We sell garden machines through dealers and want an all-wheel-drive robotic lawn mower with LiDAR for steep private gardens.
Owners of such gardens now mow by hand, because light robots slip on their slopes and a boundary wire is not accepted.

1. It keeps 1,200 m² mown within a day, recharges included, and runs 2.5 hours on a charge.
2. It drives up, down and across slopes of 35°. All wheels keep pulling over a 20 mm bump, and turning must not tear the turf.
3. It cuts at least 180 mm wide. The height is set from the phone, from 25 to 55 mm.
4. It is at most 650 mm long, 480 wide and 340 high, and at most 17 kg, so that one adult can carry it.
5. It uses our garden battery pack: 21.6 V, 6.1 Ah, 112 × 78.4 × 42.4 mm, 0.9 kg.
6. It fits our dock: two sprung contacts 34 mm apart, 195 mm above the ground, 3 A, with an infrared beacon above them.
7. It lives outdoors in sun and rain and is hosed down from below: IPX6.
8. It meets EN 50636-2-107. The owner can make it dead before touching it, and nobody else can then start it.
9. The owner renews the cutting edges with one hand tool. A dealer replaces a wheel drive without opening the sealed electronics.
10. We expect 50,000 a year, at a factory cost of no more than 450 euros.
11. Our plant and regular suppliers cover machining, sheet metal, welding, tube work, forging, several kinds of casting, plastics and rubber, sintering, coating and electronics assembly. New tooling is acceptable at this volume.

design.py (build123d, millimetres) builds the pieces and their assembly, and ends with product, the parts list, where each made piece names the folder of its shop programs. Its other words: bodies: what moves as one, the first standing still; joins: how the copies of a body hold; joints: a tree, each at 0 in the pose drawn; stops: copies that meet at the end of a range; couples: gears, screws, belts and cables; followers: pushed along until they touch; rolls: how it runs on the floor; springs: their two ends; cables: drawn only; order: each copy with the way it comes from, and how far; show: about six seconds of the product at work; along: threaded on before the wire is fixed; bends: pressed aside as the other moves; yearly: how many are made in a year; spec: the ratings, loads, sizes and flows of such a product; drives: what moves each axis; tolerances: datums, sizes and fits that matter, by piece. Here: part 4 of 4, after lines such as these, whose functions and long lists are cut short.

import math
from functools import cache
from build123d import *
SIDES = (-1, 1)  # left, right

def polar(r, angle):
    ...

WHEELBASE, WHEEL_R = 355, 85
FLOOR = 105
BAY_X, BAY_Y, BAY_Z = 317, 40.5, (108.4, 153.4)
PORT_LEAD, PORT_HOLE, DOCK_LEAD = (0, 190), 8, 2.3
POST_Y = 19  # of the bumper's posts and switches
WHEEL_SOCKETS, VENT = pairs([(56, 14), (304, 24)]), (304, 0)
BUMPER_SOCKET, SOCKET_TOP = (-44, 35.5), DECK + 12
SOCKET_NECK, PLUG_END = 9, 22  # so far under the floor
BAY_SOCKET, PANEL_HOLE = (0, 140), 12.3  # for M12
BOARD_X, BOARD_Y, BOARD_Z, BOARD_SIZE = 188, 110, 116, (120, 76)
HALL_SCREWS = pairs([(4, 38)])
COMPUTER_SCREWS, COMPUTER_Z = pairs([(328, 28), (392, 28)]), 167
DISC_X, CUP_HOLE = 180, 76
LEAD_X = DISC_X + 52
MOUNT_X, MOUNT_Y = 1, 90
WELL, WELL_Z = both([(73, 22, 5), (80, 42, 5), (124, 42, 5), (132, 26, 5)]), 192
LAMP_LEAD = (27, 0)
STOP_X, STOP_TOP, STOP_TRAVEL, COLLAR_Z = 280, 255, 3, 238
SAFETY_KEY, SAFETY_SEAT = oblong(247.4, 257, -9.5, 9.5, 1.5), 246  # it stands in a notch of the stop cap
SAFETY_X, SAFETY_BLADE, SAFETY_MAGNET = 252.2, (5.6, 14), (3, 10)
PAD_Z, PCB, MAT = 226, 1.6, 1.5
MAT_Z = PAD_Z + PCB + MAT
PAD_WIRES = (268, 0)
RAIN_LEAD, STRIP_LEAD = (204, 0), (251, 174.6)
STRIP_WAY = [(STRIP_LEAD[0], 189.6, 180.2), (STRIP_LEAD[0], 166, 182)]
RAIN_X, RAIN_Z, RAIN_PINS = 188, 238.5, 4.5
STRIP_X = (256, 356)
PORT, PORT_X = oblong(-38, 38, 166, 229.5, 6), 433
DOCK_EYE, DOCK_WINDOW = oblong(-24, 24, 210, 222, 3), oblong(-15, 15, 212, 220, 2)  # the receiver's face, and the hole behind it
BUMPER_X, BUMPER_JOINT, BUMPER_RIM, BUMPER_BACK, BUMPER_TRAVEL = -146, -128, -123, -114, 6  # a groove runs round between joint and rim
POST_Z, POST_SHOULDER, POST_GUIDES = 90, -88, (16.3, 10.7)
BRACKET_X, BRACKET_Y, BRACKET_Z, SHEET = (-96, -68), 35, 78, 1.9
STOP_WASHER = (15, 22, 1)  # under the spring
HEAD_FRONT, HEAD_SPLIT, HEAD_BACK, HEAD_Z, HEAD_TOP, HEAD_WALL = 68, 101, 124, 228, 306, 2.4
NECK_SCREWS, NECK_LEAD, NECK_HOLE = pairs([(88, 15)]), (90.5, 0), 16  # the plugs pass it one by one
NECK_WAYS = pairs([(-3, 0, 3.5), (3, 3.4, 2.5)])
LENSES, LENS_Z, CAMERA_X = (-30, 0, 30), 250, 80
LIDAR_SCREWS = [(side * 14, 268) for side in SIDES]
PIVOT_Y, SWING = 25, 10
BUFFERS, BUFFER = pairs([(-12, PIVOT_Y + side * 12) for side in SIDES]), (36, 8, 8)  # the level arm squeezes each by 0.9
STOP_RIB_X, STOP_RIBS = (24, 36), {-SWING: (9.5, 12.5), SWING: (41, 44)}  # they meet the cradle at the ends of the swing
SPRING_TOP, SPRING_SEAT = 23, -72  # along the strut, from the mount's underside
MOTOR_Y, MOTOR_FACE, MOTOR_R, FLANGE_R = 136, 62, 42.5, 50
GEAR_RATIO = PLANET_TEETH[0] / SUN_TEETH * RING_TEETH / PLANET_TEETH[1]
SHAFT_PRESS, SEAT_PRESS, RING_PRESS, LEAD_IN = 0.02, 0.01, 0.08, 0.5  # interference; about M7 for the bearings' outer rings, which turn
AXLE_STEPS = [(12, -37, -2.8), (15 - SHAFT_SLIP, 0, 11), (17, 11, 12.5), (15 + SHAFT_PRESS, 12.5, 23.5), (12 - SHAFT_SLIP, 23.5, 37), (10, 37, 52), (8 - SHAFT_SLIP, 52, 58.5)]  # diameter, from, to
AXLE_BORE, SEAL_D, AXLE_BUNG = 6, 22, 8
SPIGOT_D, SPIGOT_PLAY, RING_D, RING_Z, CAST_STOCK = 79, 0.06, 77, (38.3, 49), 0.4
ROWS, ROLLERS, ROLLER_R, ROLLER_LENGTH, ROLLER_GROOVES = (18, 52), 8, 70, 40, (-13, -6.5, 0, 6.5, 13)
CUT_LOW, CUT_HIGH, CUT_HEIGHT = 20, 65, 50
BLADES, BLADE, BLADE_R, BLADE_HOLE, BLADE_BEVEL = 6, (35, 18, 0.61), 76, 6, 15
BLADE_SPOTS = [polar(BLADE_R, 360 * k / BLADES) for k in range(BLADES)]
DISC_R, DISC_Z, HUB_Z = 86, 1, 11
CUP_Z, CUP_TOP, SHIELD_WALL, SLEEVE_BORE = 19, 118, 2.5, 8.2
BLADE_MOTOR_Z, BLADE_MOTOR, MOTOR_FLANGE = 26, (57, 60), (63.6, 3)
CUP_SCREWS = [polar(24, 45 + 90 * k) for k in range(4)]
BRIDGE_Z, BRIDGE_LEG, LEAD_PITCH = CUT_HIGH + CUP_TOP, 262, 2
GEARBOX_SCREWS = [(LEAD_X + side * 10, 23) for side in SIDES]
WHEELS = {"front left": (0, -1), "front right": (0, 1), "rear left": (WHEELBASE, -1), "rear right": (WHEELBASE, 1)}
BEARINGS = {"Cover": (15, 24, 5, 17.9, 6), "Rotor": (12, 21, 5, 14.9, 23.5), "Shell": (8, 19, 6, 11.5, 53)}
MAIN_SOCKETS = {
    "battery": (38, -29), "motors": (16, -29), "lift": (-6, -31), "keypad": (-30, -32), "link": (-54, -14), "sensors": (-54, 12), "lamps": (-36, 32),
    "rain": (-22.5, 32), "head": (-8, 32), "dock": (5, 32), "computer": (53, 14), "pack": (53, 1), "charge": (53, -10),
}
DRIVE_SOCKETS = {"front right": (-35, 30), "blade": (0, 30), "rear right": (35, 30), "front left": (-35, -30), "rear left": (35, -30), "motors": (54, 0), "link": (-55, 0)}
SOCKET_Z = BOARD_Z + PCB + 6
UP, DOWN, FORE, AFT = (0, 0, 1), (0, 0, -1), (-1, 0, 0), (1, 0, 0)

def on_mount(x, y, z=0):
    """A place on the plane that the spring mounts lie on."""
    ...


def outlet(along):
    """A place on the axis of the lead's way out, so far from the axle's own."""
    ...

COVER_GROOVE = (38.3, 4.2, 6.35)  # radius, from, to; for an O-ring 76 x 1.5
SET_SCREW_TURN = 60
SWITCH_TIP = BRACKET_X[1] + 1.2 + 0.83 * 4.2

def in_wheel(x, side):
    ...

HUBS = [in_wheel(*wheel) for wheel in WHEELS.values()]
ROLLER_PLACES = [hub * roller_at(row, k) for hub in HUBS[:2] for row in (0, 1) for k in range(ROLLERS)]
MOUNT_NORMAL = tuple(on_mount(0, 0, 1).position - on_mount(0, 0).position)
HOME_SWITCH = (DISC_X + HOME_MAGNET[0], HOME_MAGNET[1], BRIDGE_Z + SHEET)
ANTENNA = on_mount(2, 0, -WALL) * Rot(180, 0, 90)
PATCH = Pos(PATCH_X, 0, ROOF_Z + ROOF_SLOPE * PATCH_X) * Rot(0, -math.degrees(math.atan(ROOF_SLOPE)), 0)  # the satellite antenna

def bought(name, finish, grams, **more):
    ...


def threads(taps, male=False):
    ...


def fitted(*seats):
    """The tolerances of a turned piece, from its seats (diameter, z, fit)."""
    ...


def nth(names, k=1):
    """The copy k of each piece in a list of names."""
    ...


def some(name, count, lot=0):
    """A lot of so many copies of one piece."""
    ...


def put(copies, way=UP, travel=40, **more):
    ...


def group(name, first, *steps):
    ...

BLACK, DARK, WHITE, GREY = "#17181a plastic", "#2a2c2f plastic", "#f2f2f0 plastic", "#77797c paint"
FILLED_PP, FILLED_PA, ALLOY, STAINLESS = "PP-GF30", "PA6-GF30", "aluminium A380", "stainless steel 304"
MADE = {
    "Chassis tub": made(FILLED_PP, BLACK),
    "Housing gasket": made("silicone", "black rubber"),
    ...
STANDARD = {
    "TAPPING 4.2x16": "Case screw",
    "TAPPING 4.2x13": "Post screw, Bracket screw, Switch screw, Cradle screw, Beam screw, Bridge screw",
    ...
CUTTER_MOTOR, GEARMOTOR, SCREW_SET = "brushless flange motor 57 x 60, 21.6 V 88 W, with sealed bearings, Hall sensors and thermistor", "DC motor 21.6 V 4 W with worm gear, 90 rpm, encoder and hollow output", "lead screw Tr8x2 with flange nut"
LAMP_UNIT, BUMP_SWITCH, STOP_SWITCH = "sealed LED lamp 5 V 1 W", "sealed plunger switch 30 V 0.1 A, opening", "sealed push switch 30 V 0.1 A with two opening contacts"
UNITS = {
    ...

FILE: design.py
    "Ring terminal": bought("crimp ring terminal M3", "tin", 0.4, material="copper"),
    "Rain pin": bought("contact pin 3 x 12 with a neck, stainless", "stainless steel", 0.6, material=STAINLESS),
    **{f"{place} washer": bought("bonded sealing washer 4.9 x 8.6 x 1, stainless and NBR", "stainless steel", 0.3, material=STAINLESS) for place in ("Case", "Mount", "Rod", "Neck")},
    "Cover washer": bought("bonded sealing washer 3.6 x 7.5 x 1, stainless and NBR", "stainless steel", 0.2, material=STAINLESS),
    "Head washer": bought("bonded sealing washer 3.2 x 5.7 x 1, stainless and NBR", "stainless steel", 0.1, material=STAINLESS),
    "Post washer": bought("large washer 4.3 x 15 x 1.2, stainless", "stainless steel", 1.5, material=STAINLESS),
    "Blade motor": bought(CUTTER_MOTOR, "aluminium", 350, threads=threads([((x, y, BLADE_MOTOR_Z), UP, 4, 10) for x, y in CUP_SCREWS])),
    "Blade rotor": bought(CUTTER_MOTOR, "steel", 140),
    "Lift motor": bought(GEARMOTOR, "zinc steel", 150, threads=threads([((x, y, BRIDGE_Z + SHEET), UP, 3, 7.5) for x, y in GEARBOX_SCREWS])),
    "Lift output": bought(GEARMOTOR, "steel", 10),
    "Lead screw": bought(SCREW_SET, "stainless steel", 28),
    "Lead nut": bought(SCREW_SET, "brass", 12),
    "Battery": bought("lithium-ion pack 21.6 V 6.1 Ah with protection board, thermistor and 20 A fuse", "#2458a8 plastic", 900),
    "Computer": bought("navigation computer 12 V 8 W with heat sink, Wi-Fi, 4G and satellite receiver", "aluminium", 150),
    "Antenna": bought("self-adhesive Wi-Fi and 4G antenna", BLACK, 3),
    "Satellite antenna": bought("self-adhesive active satellite patch antenna 25 x 25 x 6", "#c9b99a plastic", 12),
    "Dock receiver": bought("sealed infrared receiver 3.3 V, with two eyes", "#1c1012 plastic", 2),
    "LiDAR": bought("solid-state LiDAR, 144 channels, 12 V 6 W", BLACK, 180, threads=threads([((HEAD_BACK - HEAD_WALL, y, z), FORE, 3, 7) for y, z in LIDAR_SCREWS])),
    "Camera bar": bought("module of three cameras 5 V 2 W", BLACK, 20),
    "Camera plug": bought("latching plug and socket, 20 pins", BLACK, 4),
    "Supply plug": bought("latching plug and socket, 4 pins", WHITE, 4),
    "LiDAR plug": bought("round locking plug and socket, 8 pins", BLACK, 10),
    "Drop switch": bought("programmable Hall switch 5 V with flange", BLACK, 2),
    "Home switch": bought("flat Hall switch 5 V", BLACK, 1),
    "Lamp": bought(LAMP_UNIT, BLACK, 8),
    "Lamp lens": bought(LAMP_UNIT, "clear", 1),
    "Side light left": bought("LED strip in silicone 5 V 0.5 W", "#3c4a40 plastic", 3),
    "Side light right": bought("LED strip in silicone 5 V 0.5 W", "#3c4a40 plastic", 3),
    "Bumper switch": bought(BUMP_SWITCH, BLACK, 5),
    "Bumper plunger": bought(BUMP_SWITCH, "red plastic", 1),
    "Stop switch": bought(STOP_SWITCH, BLACK, 2),
    "Stop plunger": bought(STOP_SWITCH, "red plastic", 0.5),
}


def hinge(name, on, at, axis, **more):
    return {"name": name, "type": "hinge", "on": on, "moves": name, "at": list(at), "axis": list(axis), **more}


def slide(name, at, axis, span):
    return {"name": name, "type": "slide", "on": "frame", "moves": name, "at": list(at), "axis": list(axis), "range": span}


bodies = {
    "frame": nth("Chassis tub"),
    "lift": nth("Motor cup, Blade motor, Cup seal, Cutter shield, Lead nut, Home magnet, Magnet screw") + some("Cup screw with lock patch", 4) + some("Nut screw", 2),
    "lift screw": nth("Lead screw, Lift output"),
    "disc": nth("Blade rotor, Disc hub, Set screw with lock patch, Cutting disc") + some("Disc screw with lock patch", 3) + some("Disc insert", BLADES) + some("Blade screw with lock patch", BLADES),
    "bumper": nth("Bumper face, Bumper beam, Bumper rod, Slide screw with lock patch") + some("Bumper screw", 4) + some("Post screw", 2) + some("Post washer", 2),
    "stop button": nth("Stop cap"),
    "stop plunger": nth("Stop plunger"),
    "safety key": nth("Safety key, Key magnet"),
}
joints = [
    slide("lift", (DISC_X, 0, CUT_HEIGHT + CUP_TOP), UP, [CUT_LOW - CUT_HEIGHT, CUT_HIGH - CUT_HEIGHT]),
    hinge("lift screw", "frame", (LEAD_X, 0, BRIDGE_Z), UP),
    hinge("disc", "lift", (DISC_X, 0, CUT_HEIGHT + HUB_Z), UP),
    slide("bumper", (POST_SHOULDER, 0, POST_Z), AFT, [0, BUMPER_TRAVEL]),
    slide("stop button", (STOP_X, 0, COLLAR_Z), DOWN, [0, STOP_TRAVEL]),
    slide("stop plunger", (STOP_X, 0, PAD_Z + 8), DOWN, [0, STOP_TRAVEL]),
    {**slide("safety key", (SAFETY_X, 0, SAFETY_SEAT), UP, [0, 26]), "loose": True},
]
followers = [{"joint": "stop plunger", "between": nth("Stop plunger, Stop cap"), "toward": -1}]
stops = [
    {"joint": "lift", "at": CUT_LOW - CUT_HEIGHT, "between": nth("Motor cup, Chassis tub")},
    {"joint": "lift", "at": CUT_HIGH - CUT_HEIGHT, "between": nth("Motor cup, Lift bridge")},
    {"joint": "bumper", "at": 0, "between": nth("Post washer, Bumper bracket")},
    {"joint": "bumper", "at": BUMPER_TRAVEL, "between": nth("Bumper beam, Bumper bracket")},
    {"joint": "stop button", "at": 0, "between": nth("Stop cap, Keypad panel")},
    {"joint": "stop button", "at": STOP_TRAVEL, "between": nth("Stop cap, Key mat")},
]
couples = [{"follows": "lift screw", "drive": "lift", "ratio": -360 / LEAD_PITCH, "between": nth("Lead screw, Lead nut"), "unit": True}]
drives = [
    {"joint": "lift", "by": nth("Lift motor, Lift output"), "rated": 50, "peak": 150, "speed": 3},
    {"joint": "disc", "by": nth("Blade motor, Blade rotor"), "rated": 0.2, "peak": 0.3, "speed": 18000},
]
springs = [
    {"copy": "Stop spring-1", "from": ["frame", [STOP_X, 0, MAT_Z + STOP_WASHER[2]]], "to": ["stop button", [STOP_X, 0, STOP_TOP - 2.4]]},
    {"copy": "Bellows-1", "from": ["lift", [DISC_X, 0, CUT_HEIGHT + CUP_Z]], "to": ["frame", [DISC_X, 0, FLOOR]]},
]
joins = [
    # The knurled inserts are pressed in hot, and melt their way
    *([copy, "Upper housing-1", "press"] for copy in some("Head insert", 4)),
    *([copy, "Cutting disc-1", "press"] for copy in some("Disc insert", BLADES)),
    *(["Rain holder-1", copy, "overmould"] for copy in some("Rain pin", 2)),
    *([copy, "Pivot cradle-1", "glue"] for copy in some("Buffer", 4)),
    *([copy, "Upper housing-1", "glue"] for copy in nth("Side light left, Side light right, Antenna, Satellite antenna")),
    *([copy, "Upper housing-1", "press"] for copy in nth("Lamp grommet, Rain grommet, Strip bung left, Strip bung right")),
    ["Port grommet-1", "Chassis tub-1", "press"],
    ["Neck grommet-1", "Head foot-1", "press"],
    ["Slide bush-1", "Bumper bracket-1", "press"],
    ["Slide bush-2", "Pivot cradle-1", "press"],
    ["Bellows clamp-1", "Bellows-1", "clamp"],
    ["Battery pad-1", "Battery-1", "glue"],
    ["Home switch-1", "Lift bridge-1", "glue"],
    ["Hatch gasket-1", "Battery hatch-1", "glue"],
    ["Key magnet-1", "Safety key-1", "glue"],
    ["Dock receiver-1", "Charge port-1", "glue"],
    ["Head vent-1", "Head back-1", "glue"],
    ["Lamp-1", "Nose cover-1", "glue"],
    ["Head window-1", "Head front-1", "glue"],
    ["Stop switch-1", "Keypad board-1", "solder"],
]
wheel_steps, motor_steps, arm_steps = [], [], []

for k, (x, y) in enumerate(BLADE_SPOTS, 1):
    bodies[f"blade {k}"] = [f"Blade-{k}"]
    joints.append(hinge(f"blade {k}", "disc", (DISC_X + x, y, CUT_HEIGHT), UP))

for lot, (side, hand) in enumerate(zip(SIDES, ("left", "right"))):
    k, name, arm = lot + 1, f"{hand} arm", f"Swing arm {hand}-1"
    bodies[name] = [arm, f"Magnet-{k}"] + some("Pivot bush", 2, lot)
    joints.append(hinge(name, "frame", (0, side * PIVOT_Y, WHEEL_R), (side, 0, 0), range=[-SWING, SWING], lifted=True))
    stops += [{"joint": name, "at": at, "between": [arm, "Pivot cradle-1"]} for at in STOP_RIBS]
    joins += [[f"Magnet-{k}", arm, "glue"], *([bush, arm, "press"] for bush in some("Pivot bush", 2, lot)), *([clip, f"Pivot shaft-{k}", "snap"] for clip in some("Shaft clip", 2, lot))]
    bodies[f"{hand} plunger"] = nth("Bumper plunger", k)
    joints.append(slide(f"{hand} plunger", (SWITCH_TIP + 7, side * POST_Y, POST_Z), AFT, [0, BUMPER_TRAVEL]))
    followers.append({"joint": f"{hand} plunger", "between": nth("Bumper plunger, Post screw", k), "toward": -1})
    springs += [
        {"copy": f"Wheel spring-{k}", "from": [name, list(on_mount(MOUNT_X, side * MOUNT_Y, SPRING_SEAT).position)], "to": ["frame", list(on_mount(MOUNT_X, side * MOUNT_Y, SPRING_TOP).position)]},
        {"copy": f"Bumper spring-{k}", "from": ["bumper", [POST_SHOULDER, side * POST_Y, POST_Z]], "to": ["frame", [BRACKET_X[1] - SHEET, side * POST_Y, POST_Z]]},
    ]
    arm_steps += [
        put([f"Wheel spring-{k}"], -Vector(MOUNT_NORMAL), 60),
        group(name, [arm], put([f"Pivot bush-{2 * k - 1}"], FORE, 15), put([f"Pivot bush-{2 * k}"], AFT, 15), put([f"Magnet-{k}"], UP, 15)),
        put([f"@{name}"], DOWN, 60),
        put([f"Pivot shaft-{k}"], FORE, 100),
        put(some("Shaft clip", 2, lot), DOWN, 20),
    ]

for lot, (place, (x, side)) in enumerate(WHEELS.items()):
    k, wheel, rotor, front = lot + 1, f"{place} wheel", f"{place} rotor", lot < 2
    carrier, out, inward = f"{place.split()[1]} arm" if front else "frame", (0, side, 0), (0, -side, 0)
    rotor_rings = [nth("Rotor bearing inner, Rotor bearing outer", n) for n in (2 * k - 1, 2 * k)]
    bodies[carrier] += nth("Axle clamp, Motor axle, Axle bung, Lead sleeve, Stator, Rotor clip, Planet carrier, Wave washer, Cover bearing inner, Shell bearing inner", k) + some("Rotor bearing inner", 2, lot) + some("Clamp screw with lock patch", 4, lot)
    bodies[wheel] = nth("Motor shell, Motor cover, Ring gear, Snap ring, Cover bearing outer, Shell bearing outer, Lip seal, O-ring, Hubcap, Rim ring", k) + some("Motor screw with lock patch", 6, lot) + some("Wheel bolt with lock patch", 6, lot)
    bodies[rotor] = nth("Rotor, Sun gear", k) + some("Rotor bearing outer", 2, lot) + some("Sun screw with lock patch", 3, lot)
    joints += [hinge(name, carrier, (x, side * (MOTOR_Y + sum(ROWS) / 2), WHEEL_R), (0, -1, 0)) for name in (wheel, rotor)]
    couples.append({"follows": rotor, "drive": wheel, "ratio": -GEAR_RATIO, "between": nth("Sun gear, Ring gear", k), "unit": True})
    drives.append({"joint": wheel, "by": nth("Stator, Rotor", k), "rated": 2.4, "peak": 5, "speed": 600})
    fits = ["Stator, Motor axle", "Lead sleeve, Motor axle", "Planet carrier, Motor axle", "Ring gear, Motor shell", "Lip seal, Motor cover", "Cover bearing outer, Motor cover", "Shell bearing outer, Motor shell"]
    joins += [[*nth(pair, k), "press"] for pair in fits] + [[ring, f"Rotor-{k}", "press"] for _, ring in rotor_rings]
    joins += [[*nth("Axle bung, Motor axle", k), "glue"], [*nth("Rotor clip, Motor axle", k), "snap"], [*nth("Snap ring, Motor shell", k), "snap"], [*nth("Rim ring, Hubcap", k), "weld"]]
    motor_steps += [
        # Each bearing is pressed in by its outer ring, and then slides onto the axle
        group(f"{place} cover", nth("Motor cover", k), put(nth("Lip seal", k), inward, 15), put(nth("Cover bearing inner, Cover bearing outer", k), out, 15), put(nth("O-ring", k), out, 15)),
        group(f"{place} shell", nth("Motor shell", k), put(nth("Shell bearing inner, Shell bearing outer", k), inward, 70), put(nth("Ring gear", k), inward, 70), put(nth("Snap ring", k), inward, 50)),
        group(rotor, nth("Rotor", k), put(rotor_rings[0], inward, 20), put(rotor_rings[1], out, 20)),
        group(
            f"{place} motor",
            nth("Motor axle", k),
            put(nth("Lead sleeve", k), Plane(HUBS[lot] * outlet(0)).z_dir, 15),
            put(nth("Axle bung", k), inward, 20),
            put(nth("Stator", k), out, 60),
            put([f"@{rotor}"], out, 60),
            put(nth("Rotor clip", k), out),
            put(nth("Sun gear", k), out),
            put(some("Sun screw with lock patch", 3, lot), out),
            put(nth("Planet carrier", k), out),
            put(nth("Wave washer", k), out),
            put([f"@{place} shell"], out, 70),
            put([f"@{place} cover"], inward, 70),
            put(some("Motor screw with lock patch", 6, lot), inward, 20),
        ),
        put([f"@{place} motor"], DOWN, 120),
        put(nth("Axle clamp", k), DOWN),
        put(some("Clamp screw with lock patch", 4, lot), DOWN),
        put(nth("Motor plug", k), DOWN),
    ]
    if front:
        bodies[wheel] += nth("Omni ring, Omni carrier, Omni hub", k) + some("Roller pin", 2 * ROLLERS, lot) + some("Omni screw", 8, lot)
        rows = []
        for row, (half, way) in enumerate((("Omni ring", inward), ("Omni hub", out))):
            numbers = [(2 * lot + row) * ROLLERS + n + 1 for n in range(ROLLERS)]
            for n in numbers:
                at = ROLLER_PLACES[n - 1]
                axis = Plane(at).z_dir
                bodies[f"roller {n}"] = nth("Roller core, Roller", n)
                joints.append(hinge(f"roller {n}", wheel, at.position, axis))
                joins.append([*nth("Roller, Roller core", n), "overmould"])
                wheel_steps.append(group(f"roller {n}", nth("Roller core", n), put(nth("Roller", n), axis, 45), put(nth("Roller pin", n), axis, 55)))
            rows += [put([f"@roller {n}"], way) for n in numbers] + [put(nth(half, k), way), put(some("Omni screw", 4, 2 * lot + row), way)]
        wheel_steps.append(group(wheel, nth("Omni carrier", k), *rows))
    else:
        bodies[wheel] += nth("Rear rim, Rear tyre", k - 2)
        wheel_steps.append(group(wheel, nth("Rear rim", k - 2), put(nth("Rear tyre", k - 2), out, 80)))
    wheel_steps += [put([f"@{wheel}"], out, 80), group(f"{place} hubcap", nth("Hubcap", k), put(nth("Rim ring", k), out, 10)), put([f"@{place} hubcap"], out), put(some("Wheel bolt with lock patch", 6, lot), out)]

order = [
    {"put": nth("Chassis tub")},
    put(some("Motor socket", 4) + nth("Bumper socket"), UP, 100),
    put(some("Motor socket nut", 4) + nth("Bumper socket nut"), DOWN),
    put("Vent", DOWN),
    put("Vent nut", UP, 100),
    put("Battery socket", AFT, 125),
    put("Socket nut", FORE, 15),
    *(step for lot, hand in enumerate(("left", "right")) for step in (put(f"Side guard {hand}", (0, SIDES[lot], 0)), put(f"Guard insert {hand}", (0, SIDES[lot], 0)), put(some("Guard screw", 2, lot), (0, -SIDES[lot], 0), 20))),
    put("Port grommet", AFT, 15),
    group("port", "Charge port", put(some("Charge contact", 2) + nth("Dock receiver"), AFT), put(some("Contact screw", 2), AFT), put(some("Ring terminal", 2), FORE), put(some("Contact washer", 2), FORE), put(some("Contact nut", 2), FORE)),
    put(["@port"], AFT),
    put(some("Port screw", 2), AFT),
    put(some("Guide rod", 2)),
    put(some("Rod washer", 2), DOWN),
    put(some("Rod screw with lock patch", 2), DOWN),
    group("spindle", "Blade motor, Blade rotor", put("Disc hub", DOWN), put("Set screw with lock patch", (*polar(1, SET_SCREW_TURN), 0))),
    group("carriage", "Motor cup", put("Cup seal", UP, 110), put(["@spindle"], UP, 120), put("Home magnet", DOWN, 20), put("Magnet screw", DOWN, 20), put("Lead screw, Lead nut", DOWN, 60), put(some("Nut screw", 2), DOWN, 20)),
    put(["@carriage"], UP, 150),
    group("bridge", "Lift bridge", put("Lift motor, Lift output"), put(some("Gearbox screw with lock patch", 2), DOWN, 20), put("Home switch")),
    put(["@bridge"], UP, 100),
    put(some("Rod screw with lock patch", 2, 1) + some("Bridge screw", 2), UP, 100),
    put(nth("Main board, Drive board, Computer") + some("Drop switch", 2), UP, 100),
    put(some("Board screw", 14), UP, 100),
    put("Housing gasket"),
    group("keypad", "Keypad board", put("Stop switch, Stop plunger"), put("Key mat"), put("Stop washer"), put("Stop spring"), put("Stop cap")),
    group("rain sensor", "Rain holder", put(some("Rain pin", 2))),
    group("shell", "Top shell", put(["@rain sensor"], DOWN), put(some("Rain screw", 2), DOWN)),
    group("nose", "Nose cover", put("Lamp, Lamp lens", FORE)),
    group(
        "housing",
        "Upper housing",
        put(some("Head insert", 4) + nth("Side light left, Side light right, Lamp grommet, Rain grommet, Strip bung left, Strip bung right")),
        put(some("Spring mount", 2), MOUNT_NORMAL),
        put(some("Mount washer", 4), -Vector(MOUNT_NORMAL), 20),
        put(some("Mount screw with lock patch", 4), -Vector(MOUNT_NORMAL), 20),
        put("Antenna", -Vector(MOUNT_NORMAL), 20),
        put("Satellite antenna", DOWN),
        put(["@keypad"]),
        put("Keypad panel"),
        put(some("Keypad screw", 4), DOWN),
        put(["@nose"], UP, 80),
        put(["@shell"], UP, 100),
        put("Rear cover"),
        put(some("Cover washer", 13), DOWN),
        put(some("Cover screw", 13), DOWN),
        put(some("Deck screw", 2)),
    ),
    put(["@housing"], UP, 130),
    put(some("Case washer", 12), DOWN, 110),
    put(some("Case screw", 12), DOWN, 110),
    group("cradle", "Pivot cradle", put(some("Buffer", 4), DOWN), put(nth("Slide bush", 2), AFT, 10)),
    put(["@cradle"], DOWN),
    put("Rear beam", DOWN),
    put(some("Cradle screw", 4) + some("Beam screw", 4), DOWN),
    *arm_steps,
    *motor_steps,
    *(put(nth("Bumper switch, Bumper plunger", k), DOWN) for k in (1, 2)),
    put(some("Switch screw", 2), DOWN),
    put("Bumper plug", DOWN),
    group("bracket", "Bumper bracket", put("Slide bush", FORE, 10)),
    group(
        "bumper",
        "Bumper beam",
        put("Bumper rod", AFT),
        put("Slide screw with lock patch", FORE),
        put("Bumper face", FORE),
        put(some("Bumper screw", 4) + some("Bumper spring", 2), AFT),
        put(["@bracket"], AFT, 160),
        put(some("Post washer", 2), AFT),
        put(some("Post screw", 2), AFT),
    ),
    put(["@bumper"], FORE, 190),
    put(some("Bracket screw", 2), DOWN),
    put("Nose skid, Axle cover", DOWN, 60),
    put(some("Tray screw", 8), DOWN),
    group("boot", "Bellows", put("Bellows clamp", UP, 15)),
    put(["@boot"], DOWN, 60),
    put("Cutter shield", DOWN),
    put(some("Cup screw with lock patch", 4), DOWN),
    group("disc", "Cutting disc", put(some("Disc insert", BLADES), DOWN), put(some("Blade", BLADES), DOWN), put(some("Blade screw with lock patch", BLADES), DOWN)),
    put(["@disc"], DOWN),
    put(some("Disc screw with lock patch", 3), DOWN),
    *wheel_steps,
    put("Battery", AFT, 125),
    put("Battery pad", AFT),
    group("hatch", "Battery hatch", put("Hatch gasket", FORE)),
    put(["@hatch"], AFT),
    put(some("Hatch screw", 4), AFT),
    put("Camera plug, Supply plug, LiDAR plug, Head gasket"),
    group("scanner", "Head back", put("LiDAR, Head vent", FORE), put([f"Head washer-{k}" for k in (5, 6)], AFT), put(some("LiDAR screw with lock patch", 2), AFT), put("Head seal", FORE)),
    group("head", "Head front", put("Head window", FORE), put("Camera bar", AFT), put(some("Camera screw with lock patch", 2), AFT), put(["@scanner"], AFT), put(some("Head washer", 4), AFT), put(some("Head joint screw with lock patch", 4), AFT), put("Head foot", DOWN), put("Neck grommet", DOWN), put(some("Neck washer", 2), DOWN), put(some("Neck screw with lock patch", 2), DOWN)),
    put(["@head"]),
    put(some("Head screw", 4), UP, 20),
    group("key", "Safety key", put("Key magnet", DOWN, 10)),
    put(["@key"]),
]


def lead(d, *corners, finish="black rubber"):
    """A cable over corners (x, y, z, and the body if it is not the frame), bent at a little over three diameters."""
    points, on = [Vector(*corner[:3]) for corner in corners], [(*corner[3:], "frame")[0] for corner in corners]
    ways = [(b - a).normalized() for a, b in zip(points, points[1:])]
    through = [(on[0], points[0], ways[0])]
    for body, point, a, b in zip(on[1:], points[1:], ways, ways[1:]):
        run = 3.1 * d * math.tan(math.radians(a.get_angle(b)) / 2)
        through += [(body, point - a * run, a), (body, point + b * run, b)]
    return {"d": d, "finish": finish, "through": [[body, [round(v, 2) for v in point], [round(v, 3) for v in way]] for body, point, way in [*through, (on[-1], points[-1], ways[-1])]]}


def socket(side, name, high, shift=0):
    """The way down into a socket of the main board (right) or the drive board (left)."""
    u, v = (MAIN_SOCKETS if side > 0 else DRIVE_SOCKETS)[name]
    x, y = BOARD_X + u + shift * (abs(u) < 50), side * BOARD_Y + v + shift * (abs(u) > 50)
    return [(x, y, high), (x, y, SOCKET_Z)]


def neck_way(k, *heights):
    """The way up through one hole of the neck's grommet."""
    return [(NECK_LEAD[0] + NECK_WAYS[k][0], NECK_LEAD[1] + NECK_WAYS[k][1], z) for z in heights]


def wheel_leads(place):
    """From the drive board to a socket in the floor, from its plug into the axle, and without their sheath up to the stator."""
    x, side = WHEELS[place]
    on, hub = () if x else (f"{place.split()[1]} arm",), in_wheel(x, side)
    u, v = WHEEL_SOCKETS[2 * bool(x) + (side > 0)]
    inside = (270, -62 - 8 * (side < 0), 150) if x else (124, -50 + 10 * (side > 0), 146)
    below, stem = FLOOR - PLUG_END - 15.6, Pos(0, 0, AXLE_STEPS[0][1] + AXLE_BUNG)
    in_axle = lambda spot: (*(hub * spot).position, *on)
    return [
        lead(5, *reversed(socket(-1, place, 146)), inside, (u, v, 146), (u, v, SOCKET_TOP)),
        lead(5, (u, v, FLOOR - PLUG_END), (u, v, below), (x - 15 if x else 22, side * 30, below), (x, side * 62, 74, *on), (x, side * 76, WHEEL_R, *on), in_axle(stem)),
        lead(3.6, in_axle(stem), in_axle(outlet(-0.7)), in_axle(outlet(15))),  # three wires of 1.25 and six of 0.7
    ]


# Supply rails:
#   pack       21.6 V, 20 A fuse in the pack and 15 A on the main board; charged at 3 A from the two tail contacts through a MOSFET and a diode,
#              and only while the pack's thermistor reads 0 to 45 C; 330 ohm across the MOSFET pass a trickle that revives a flat pack
#   system     21.6 V, 1.5 A, from the pack through the main switch, a MOSFET whose gate current flows through the safety key's reed switch.
#              The power key turns it on and the controller holds it; without the safety key all that follows is dead
#   motors     21.6 V, 12 A, from the pack through two MOSFETs, whose gate current flows through the stop button's first contact and the controller's transistor,
#              which waits for the owner's code after each switching on, though not after a recharge;
#              a bypass of a diode and 47 ohm from the system rail keeps the drive board alive to brake. The button springs back: the controller holds the stop until a key is pressed
#   12 V       2 A, converter on the system rail: computer and, through the white plug, the LiDAR
#   5 V        2 A, converter on the system rail: cameras, lamps, Hall sensors; 3.3 V, 0.2 A, from a regulator on each board
# Loads and inputs:
#   four wheel motors (2.4 A, 4.5 A peak) and the blade motor (4.1 A, 6 A peak): an 8 A three-phase bridge of 95 milliohm each on the drive board, 4 W in all;
#   phases, Hall sensors and thermistor share one lead, through the axle or in a loop over the cup. All five brake by shorting their phases
#   lift motor (0.2 A, 1 A stalled) and its encoder: H-bridge on the main board, fed from the motor rail
#   bumper, drop and home switches: the main board's sensor socket; keys, safety key and stop button: the keypad's cable; rain pins, dock receiver and pack thermistor: a socket each
#   LiDAR and cameras: to the computer through the plugs in the head's well; antennas: to the computer; lamp and side lights: transistors on the main board
# The leads that come from the housing lie in loops, so that they are plugged in while it is held 130 above the tub
cables = [
    lead(5, (BAY_X - 12, *BAY_SOCKET), (290, *BAY_SOCKET), (274, 58, 141), *socket(1, "battery", 141)),
    lead(1.6, (BAY_X - 12, 3.6, BAY_SOCKET[1]), (294, 3.6, BAY_SOCKET[1]), (280, 60, 146), *socket(1, "pack", 146)),
    *(lead(2, (PORT_X - 3.8, side * 8.5, 195), (PORT_X - 5.5, side * 1.2, 190), (410 + side, side * 1.2, 190), (392 + side, 33 + 1.3 * side, 190), (310, 33 + 1.3 * side, 190), (270, 70 + 2 * side, 160), *socket(1, "charge", 150, 1.5 * side), finish=colour) for side, colour in zip(SIDES, ("black rubber", "red rubber"))),
    lead(1.6, (PORT_X - 3.6, 0, DOCK_WINDOW[0][1] + 0.2), (PORT_X - 3.6, 0, PORT_LEAD[1] + DOCK_LEAD), (412, 0, PORT_LEAD[1] + DOCK_LEAD), (392, 36, 193), (310, 36, 193), (256, 124, 160), *socket(1, "dock", 150)),
    lead(5, *reversed(socket(1, "motors", 158)), (254, 76, 158), (276, 36, 160), (276, -50, 160), *socket(-1, "motors", 158)),
    lead(3, *reversed(socket(1, "link", 154)), (131, 50, 154), (131, -50, 154), *socket(-1, "link", 150)),
    *(cable for place in WHEELS for cable in wheel_leads(place)),
    lead(5, (165, 0, CUT_HEIGHT + BLADE_MOTOR_Z + BLADE_MOTOR[1], "lift"), (165, 0, 186, "lift"), (146, -44, 192), (156, -84, 172), *socket(-1, "blade", 158)),
    lead(3, (LEAD_X - 2, 64, 197), (LEAD_X - 2, 82, 197), (200, 84, 170), *socket(1, "lift", 150)),
    lead(4, (334, 18, COMPUTER_Z + 6), (296, 18, COMPUTER_Z + 6), (256, 104, 166), *socket(1, "computer", 156)),
    lead(3.5, (334, -18, COMPUTER_Z + 6), (296, -18, COMPUTER_Z + 6), (262, -72, 174), (150, -72, 168), (122, -3.5, 166), (122, -3.5, 212), (124, -35, 212), (106, -35, WELL_Z + 6.5), (106, -22, WELL_Z + 6.5)),
    lead(2.5, (334, -12, COMPUTER_Z + 6), (292, -12, COMPUTER_Z + 6), (262, -68, 178), (146, -68, 172), (119, 1.5, 170), (119, 1.5, 213), (88, -12, 213), (88, -12, WELL_Z + 9)),
    lead(2.5, *reversed(socket(1, "head", 160)), (222, 110, 164), (134, 60, 168), (124, 3, 168), (124, 3, 211), (88, 12, 211), (88, 12, WELL_Z + 9)),
    lead(3.5, (106, 22, WELL_Z + 6.5), (106, 35, WELL_Z + 6.5), (87.5, 34, 212), *neck_way(0, 212, 261)),
    lead(2.5, (88, -30, WELL_Z + 9), (88, -30, 210), *neck_way(1, 210, LENS_Z), (CAMERA_X + 2, NECK_WAYS[1][1], LENS_Z)),
    lead(2.5, (88, 30, WELL_Z + 9), (88, 30, 209), *neck_way(2, 209, 261)),
    lead(4.5, (*PAD_WIRES, PAD_Z - 4), (*PAD_WIRES, 198), (286, 60, 194), (230, 128, 178), (164, 108, 168), *socket(1, "keypad", 165), finish="grey rubber"),  # twelve cores
    *(lead(1.2, (RAIN_X, side * RAIN_PINS, RAIN_Z - 7.5), (RAIN_X, side * RAIN_PINS, 220), (RAIN_LEAD[0], side * 1.2, 220), (RAIN_LEAD[0], side * 1.2, 198), (198 + side, 72, 196), (262, 100 + side, 184), (220, 140 + side, 168), *socket(1, "rain", 154, 1.25 * side)) for side in SIDES),
    lead(2, (*LAMP_LEAD, 201), (*LAMP_LEAD, 156), (126, 48, 150), (200, 112, 146), *socket(1, "lamps", 146)),
    lead(1.4, (STRIP_X[0], 189.6, 180.6), *STRIP_WAY, (272, 112, 178), (214, 122, 156), *socket(1, "lamps", 150, 2)),
    lead(1.4, (STRIP_X[0], -189.6, 180.6), *((x, -y, z) for x, y, z in STRIP_WAY), (282, -60, 184), (282, 60, 184), *socket(1, "lamps", 156, -2)),
    *(lead(2.2, (-52, side * POST_Y, POST_Z - 6), (-52, side * POST_Y, 72), *((BUMPER_SOCKET[0] - 1.2 * side, BUMPER_SOCKET[1], z) for z in (72, FLOOR - PLUG_END))) for side in SIDES),
    lead(3, (*BUMPER_SOCKET, SOCKET_TOP), (*BUMPER_SOCKET, 132), (70, 28, 132), (128, 56, 136), *socket(1, "sensors", 138)),
    *(lead(1.6, (x + 12, y, BOARD_Z + PCB), (x + 12, y, 128), (84, 36 + y / 20, 128), (130, 52 + y / 20, 132), *socket(1, "sensors", 134, y / 8)) for x, y in HALL_SCREWS),
    lead(1.6, (HOME_SWITCH[0] - 6, HOME_SWITCH[1], HOME_SWITCH[2] + 2), (152, HOME_SWITCH[1], HOME_SWITCH[2] + 2), (138, -30, 176), (138, 60, 160), *socket(1, "sensors", 146, 7)),
    lead(1.2, tuple((ANTENNA * Pos(-18, 0, 1)).position), (8, -20, 152), (130, -66, 162), (262, -76, 168), (300, -24, COMPUTER_Z + 6), (334, -24, COMPUTER_Z + 6)),
    lead(1.2, tuple((PATCH * Pos(-12.5, 0, -4)).position), (300, -8, 206), (284, -76, 194), (296, -6, COMPUTER_Z + 12), (320, -6, COMPUTER_Z + 6), (334, -6, COMPUTER_Z + 6)),
]

product = {
    "name": "All-wheel-drive robotic lawn mower with LiDAR",
    "yearly": 50000,
    "pieces": {
        **{name: {"folder": name.split(" with ")[0].lower().replace(" ", "_"), **piece} for name, piece in MADE.items()},
        **{name: {"bought": size, **({"finish": "stainless steel"} if size.startswith(("ISO", "DIN")) else {})} for size, names in STANDARD.items() for name in names.split(", ")},
        **UNITS,
    },
    "bodies": bodies,
    "joins": joins,
    "joints": joints,
    "stops": stops,
    "couples": couples,
    "followers": followers,
    "bends": [[f"Buffer-{k}", f"Swing arm {'left' if y < 0 else 'right'}-1"] for k, (_, y) in enumerate(BUFFERS, 1)],
    "drives": drives,
    "springs": springs,
    "rolls": {"along": list(FORE), "wheels": [[f"{place} wheel", *(some("Roller", 2 * ROLLERS, lot) if lot < 2 else nth("Rear tyre", lot - 1))] for lot, place in enumerate(WHEELS)]},
    "cables": cables,
    "order": order,
    "tolerances": {
        "Motor axle": fitted(*((d, z0 + 2, "js6") for d, z0, _ in (AXLE_STEPS[k] for k in (1, 3, 4, 6)))),
        "Motor shell": fitted((BEARINGS["Shell"][1] - SEAT_PRESS, BEARINGS["Shell"][4] + 2, "JS7"), (RING_D - RING_PRESS, RING_Z[0] + 5, "JS7"), (SPIGOT_D, 6, "H8")),
        "Motor cover": fitted((BEARINGS["Cover"][1] - SEAT_PRESS, BEARINGS["Cover"][4] + 3, "JS7"), (SEAL_D, 2, "H8"), (SPIGOT_D - SPIGOT_PLAY, 3.6, "js7"), (2 * COVER_GROOVE[0], 5, "h9")),
    },
    "show": [
        {"light": True, "seconds": 0.4},
        {"move": {"lift": -25, "disc": 360}, "seconds": 1.2},
        {"move": {"roll": 450, "disc": 2520}, "seconds": 2.4, "steady": True},
        {"move": {"left arm": 10, "right arm": 4, "bumper": BUMPER_TRAVEL}, "seconds": 0.6},
        {"move": {"roll": 250, "left arm": 0, "right arm": 0, "bumper": 0, "lift": 12, "disc": 2880}, "seconds": 1.4},
    ],
    "spec": {"size": [586, 430, 306], "grams": 15000, "volts": 21.6, "watts": 53, "ip": 6, "run_hours": 2.5},  # IPX6
}
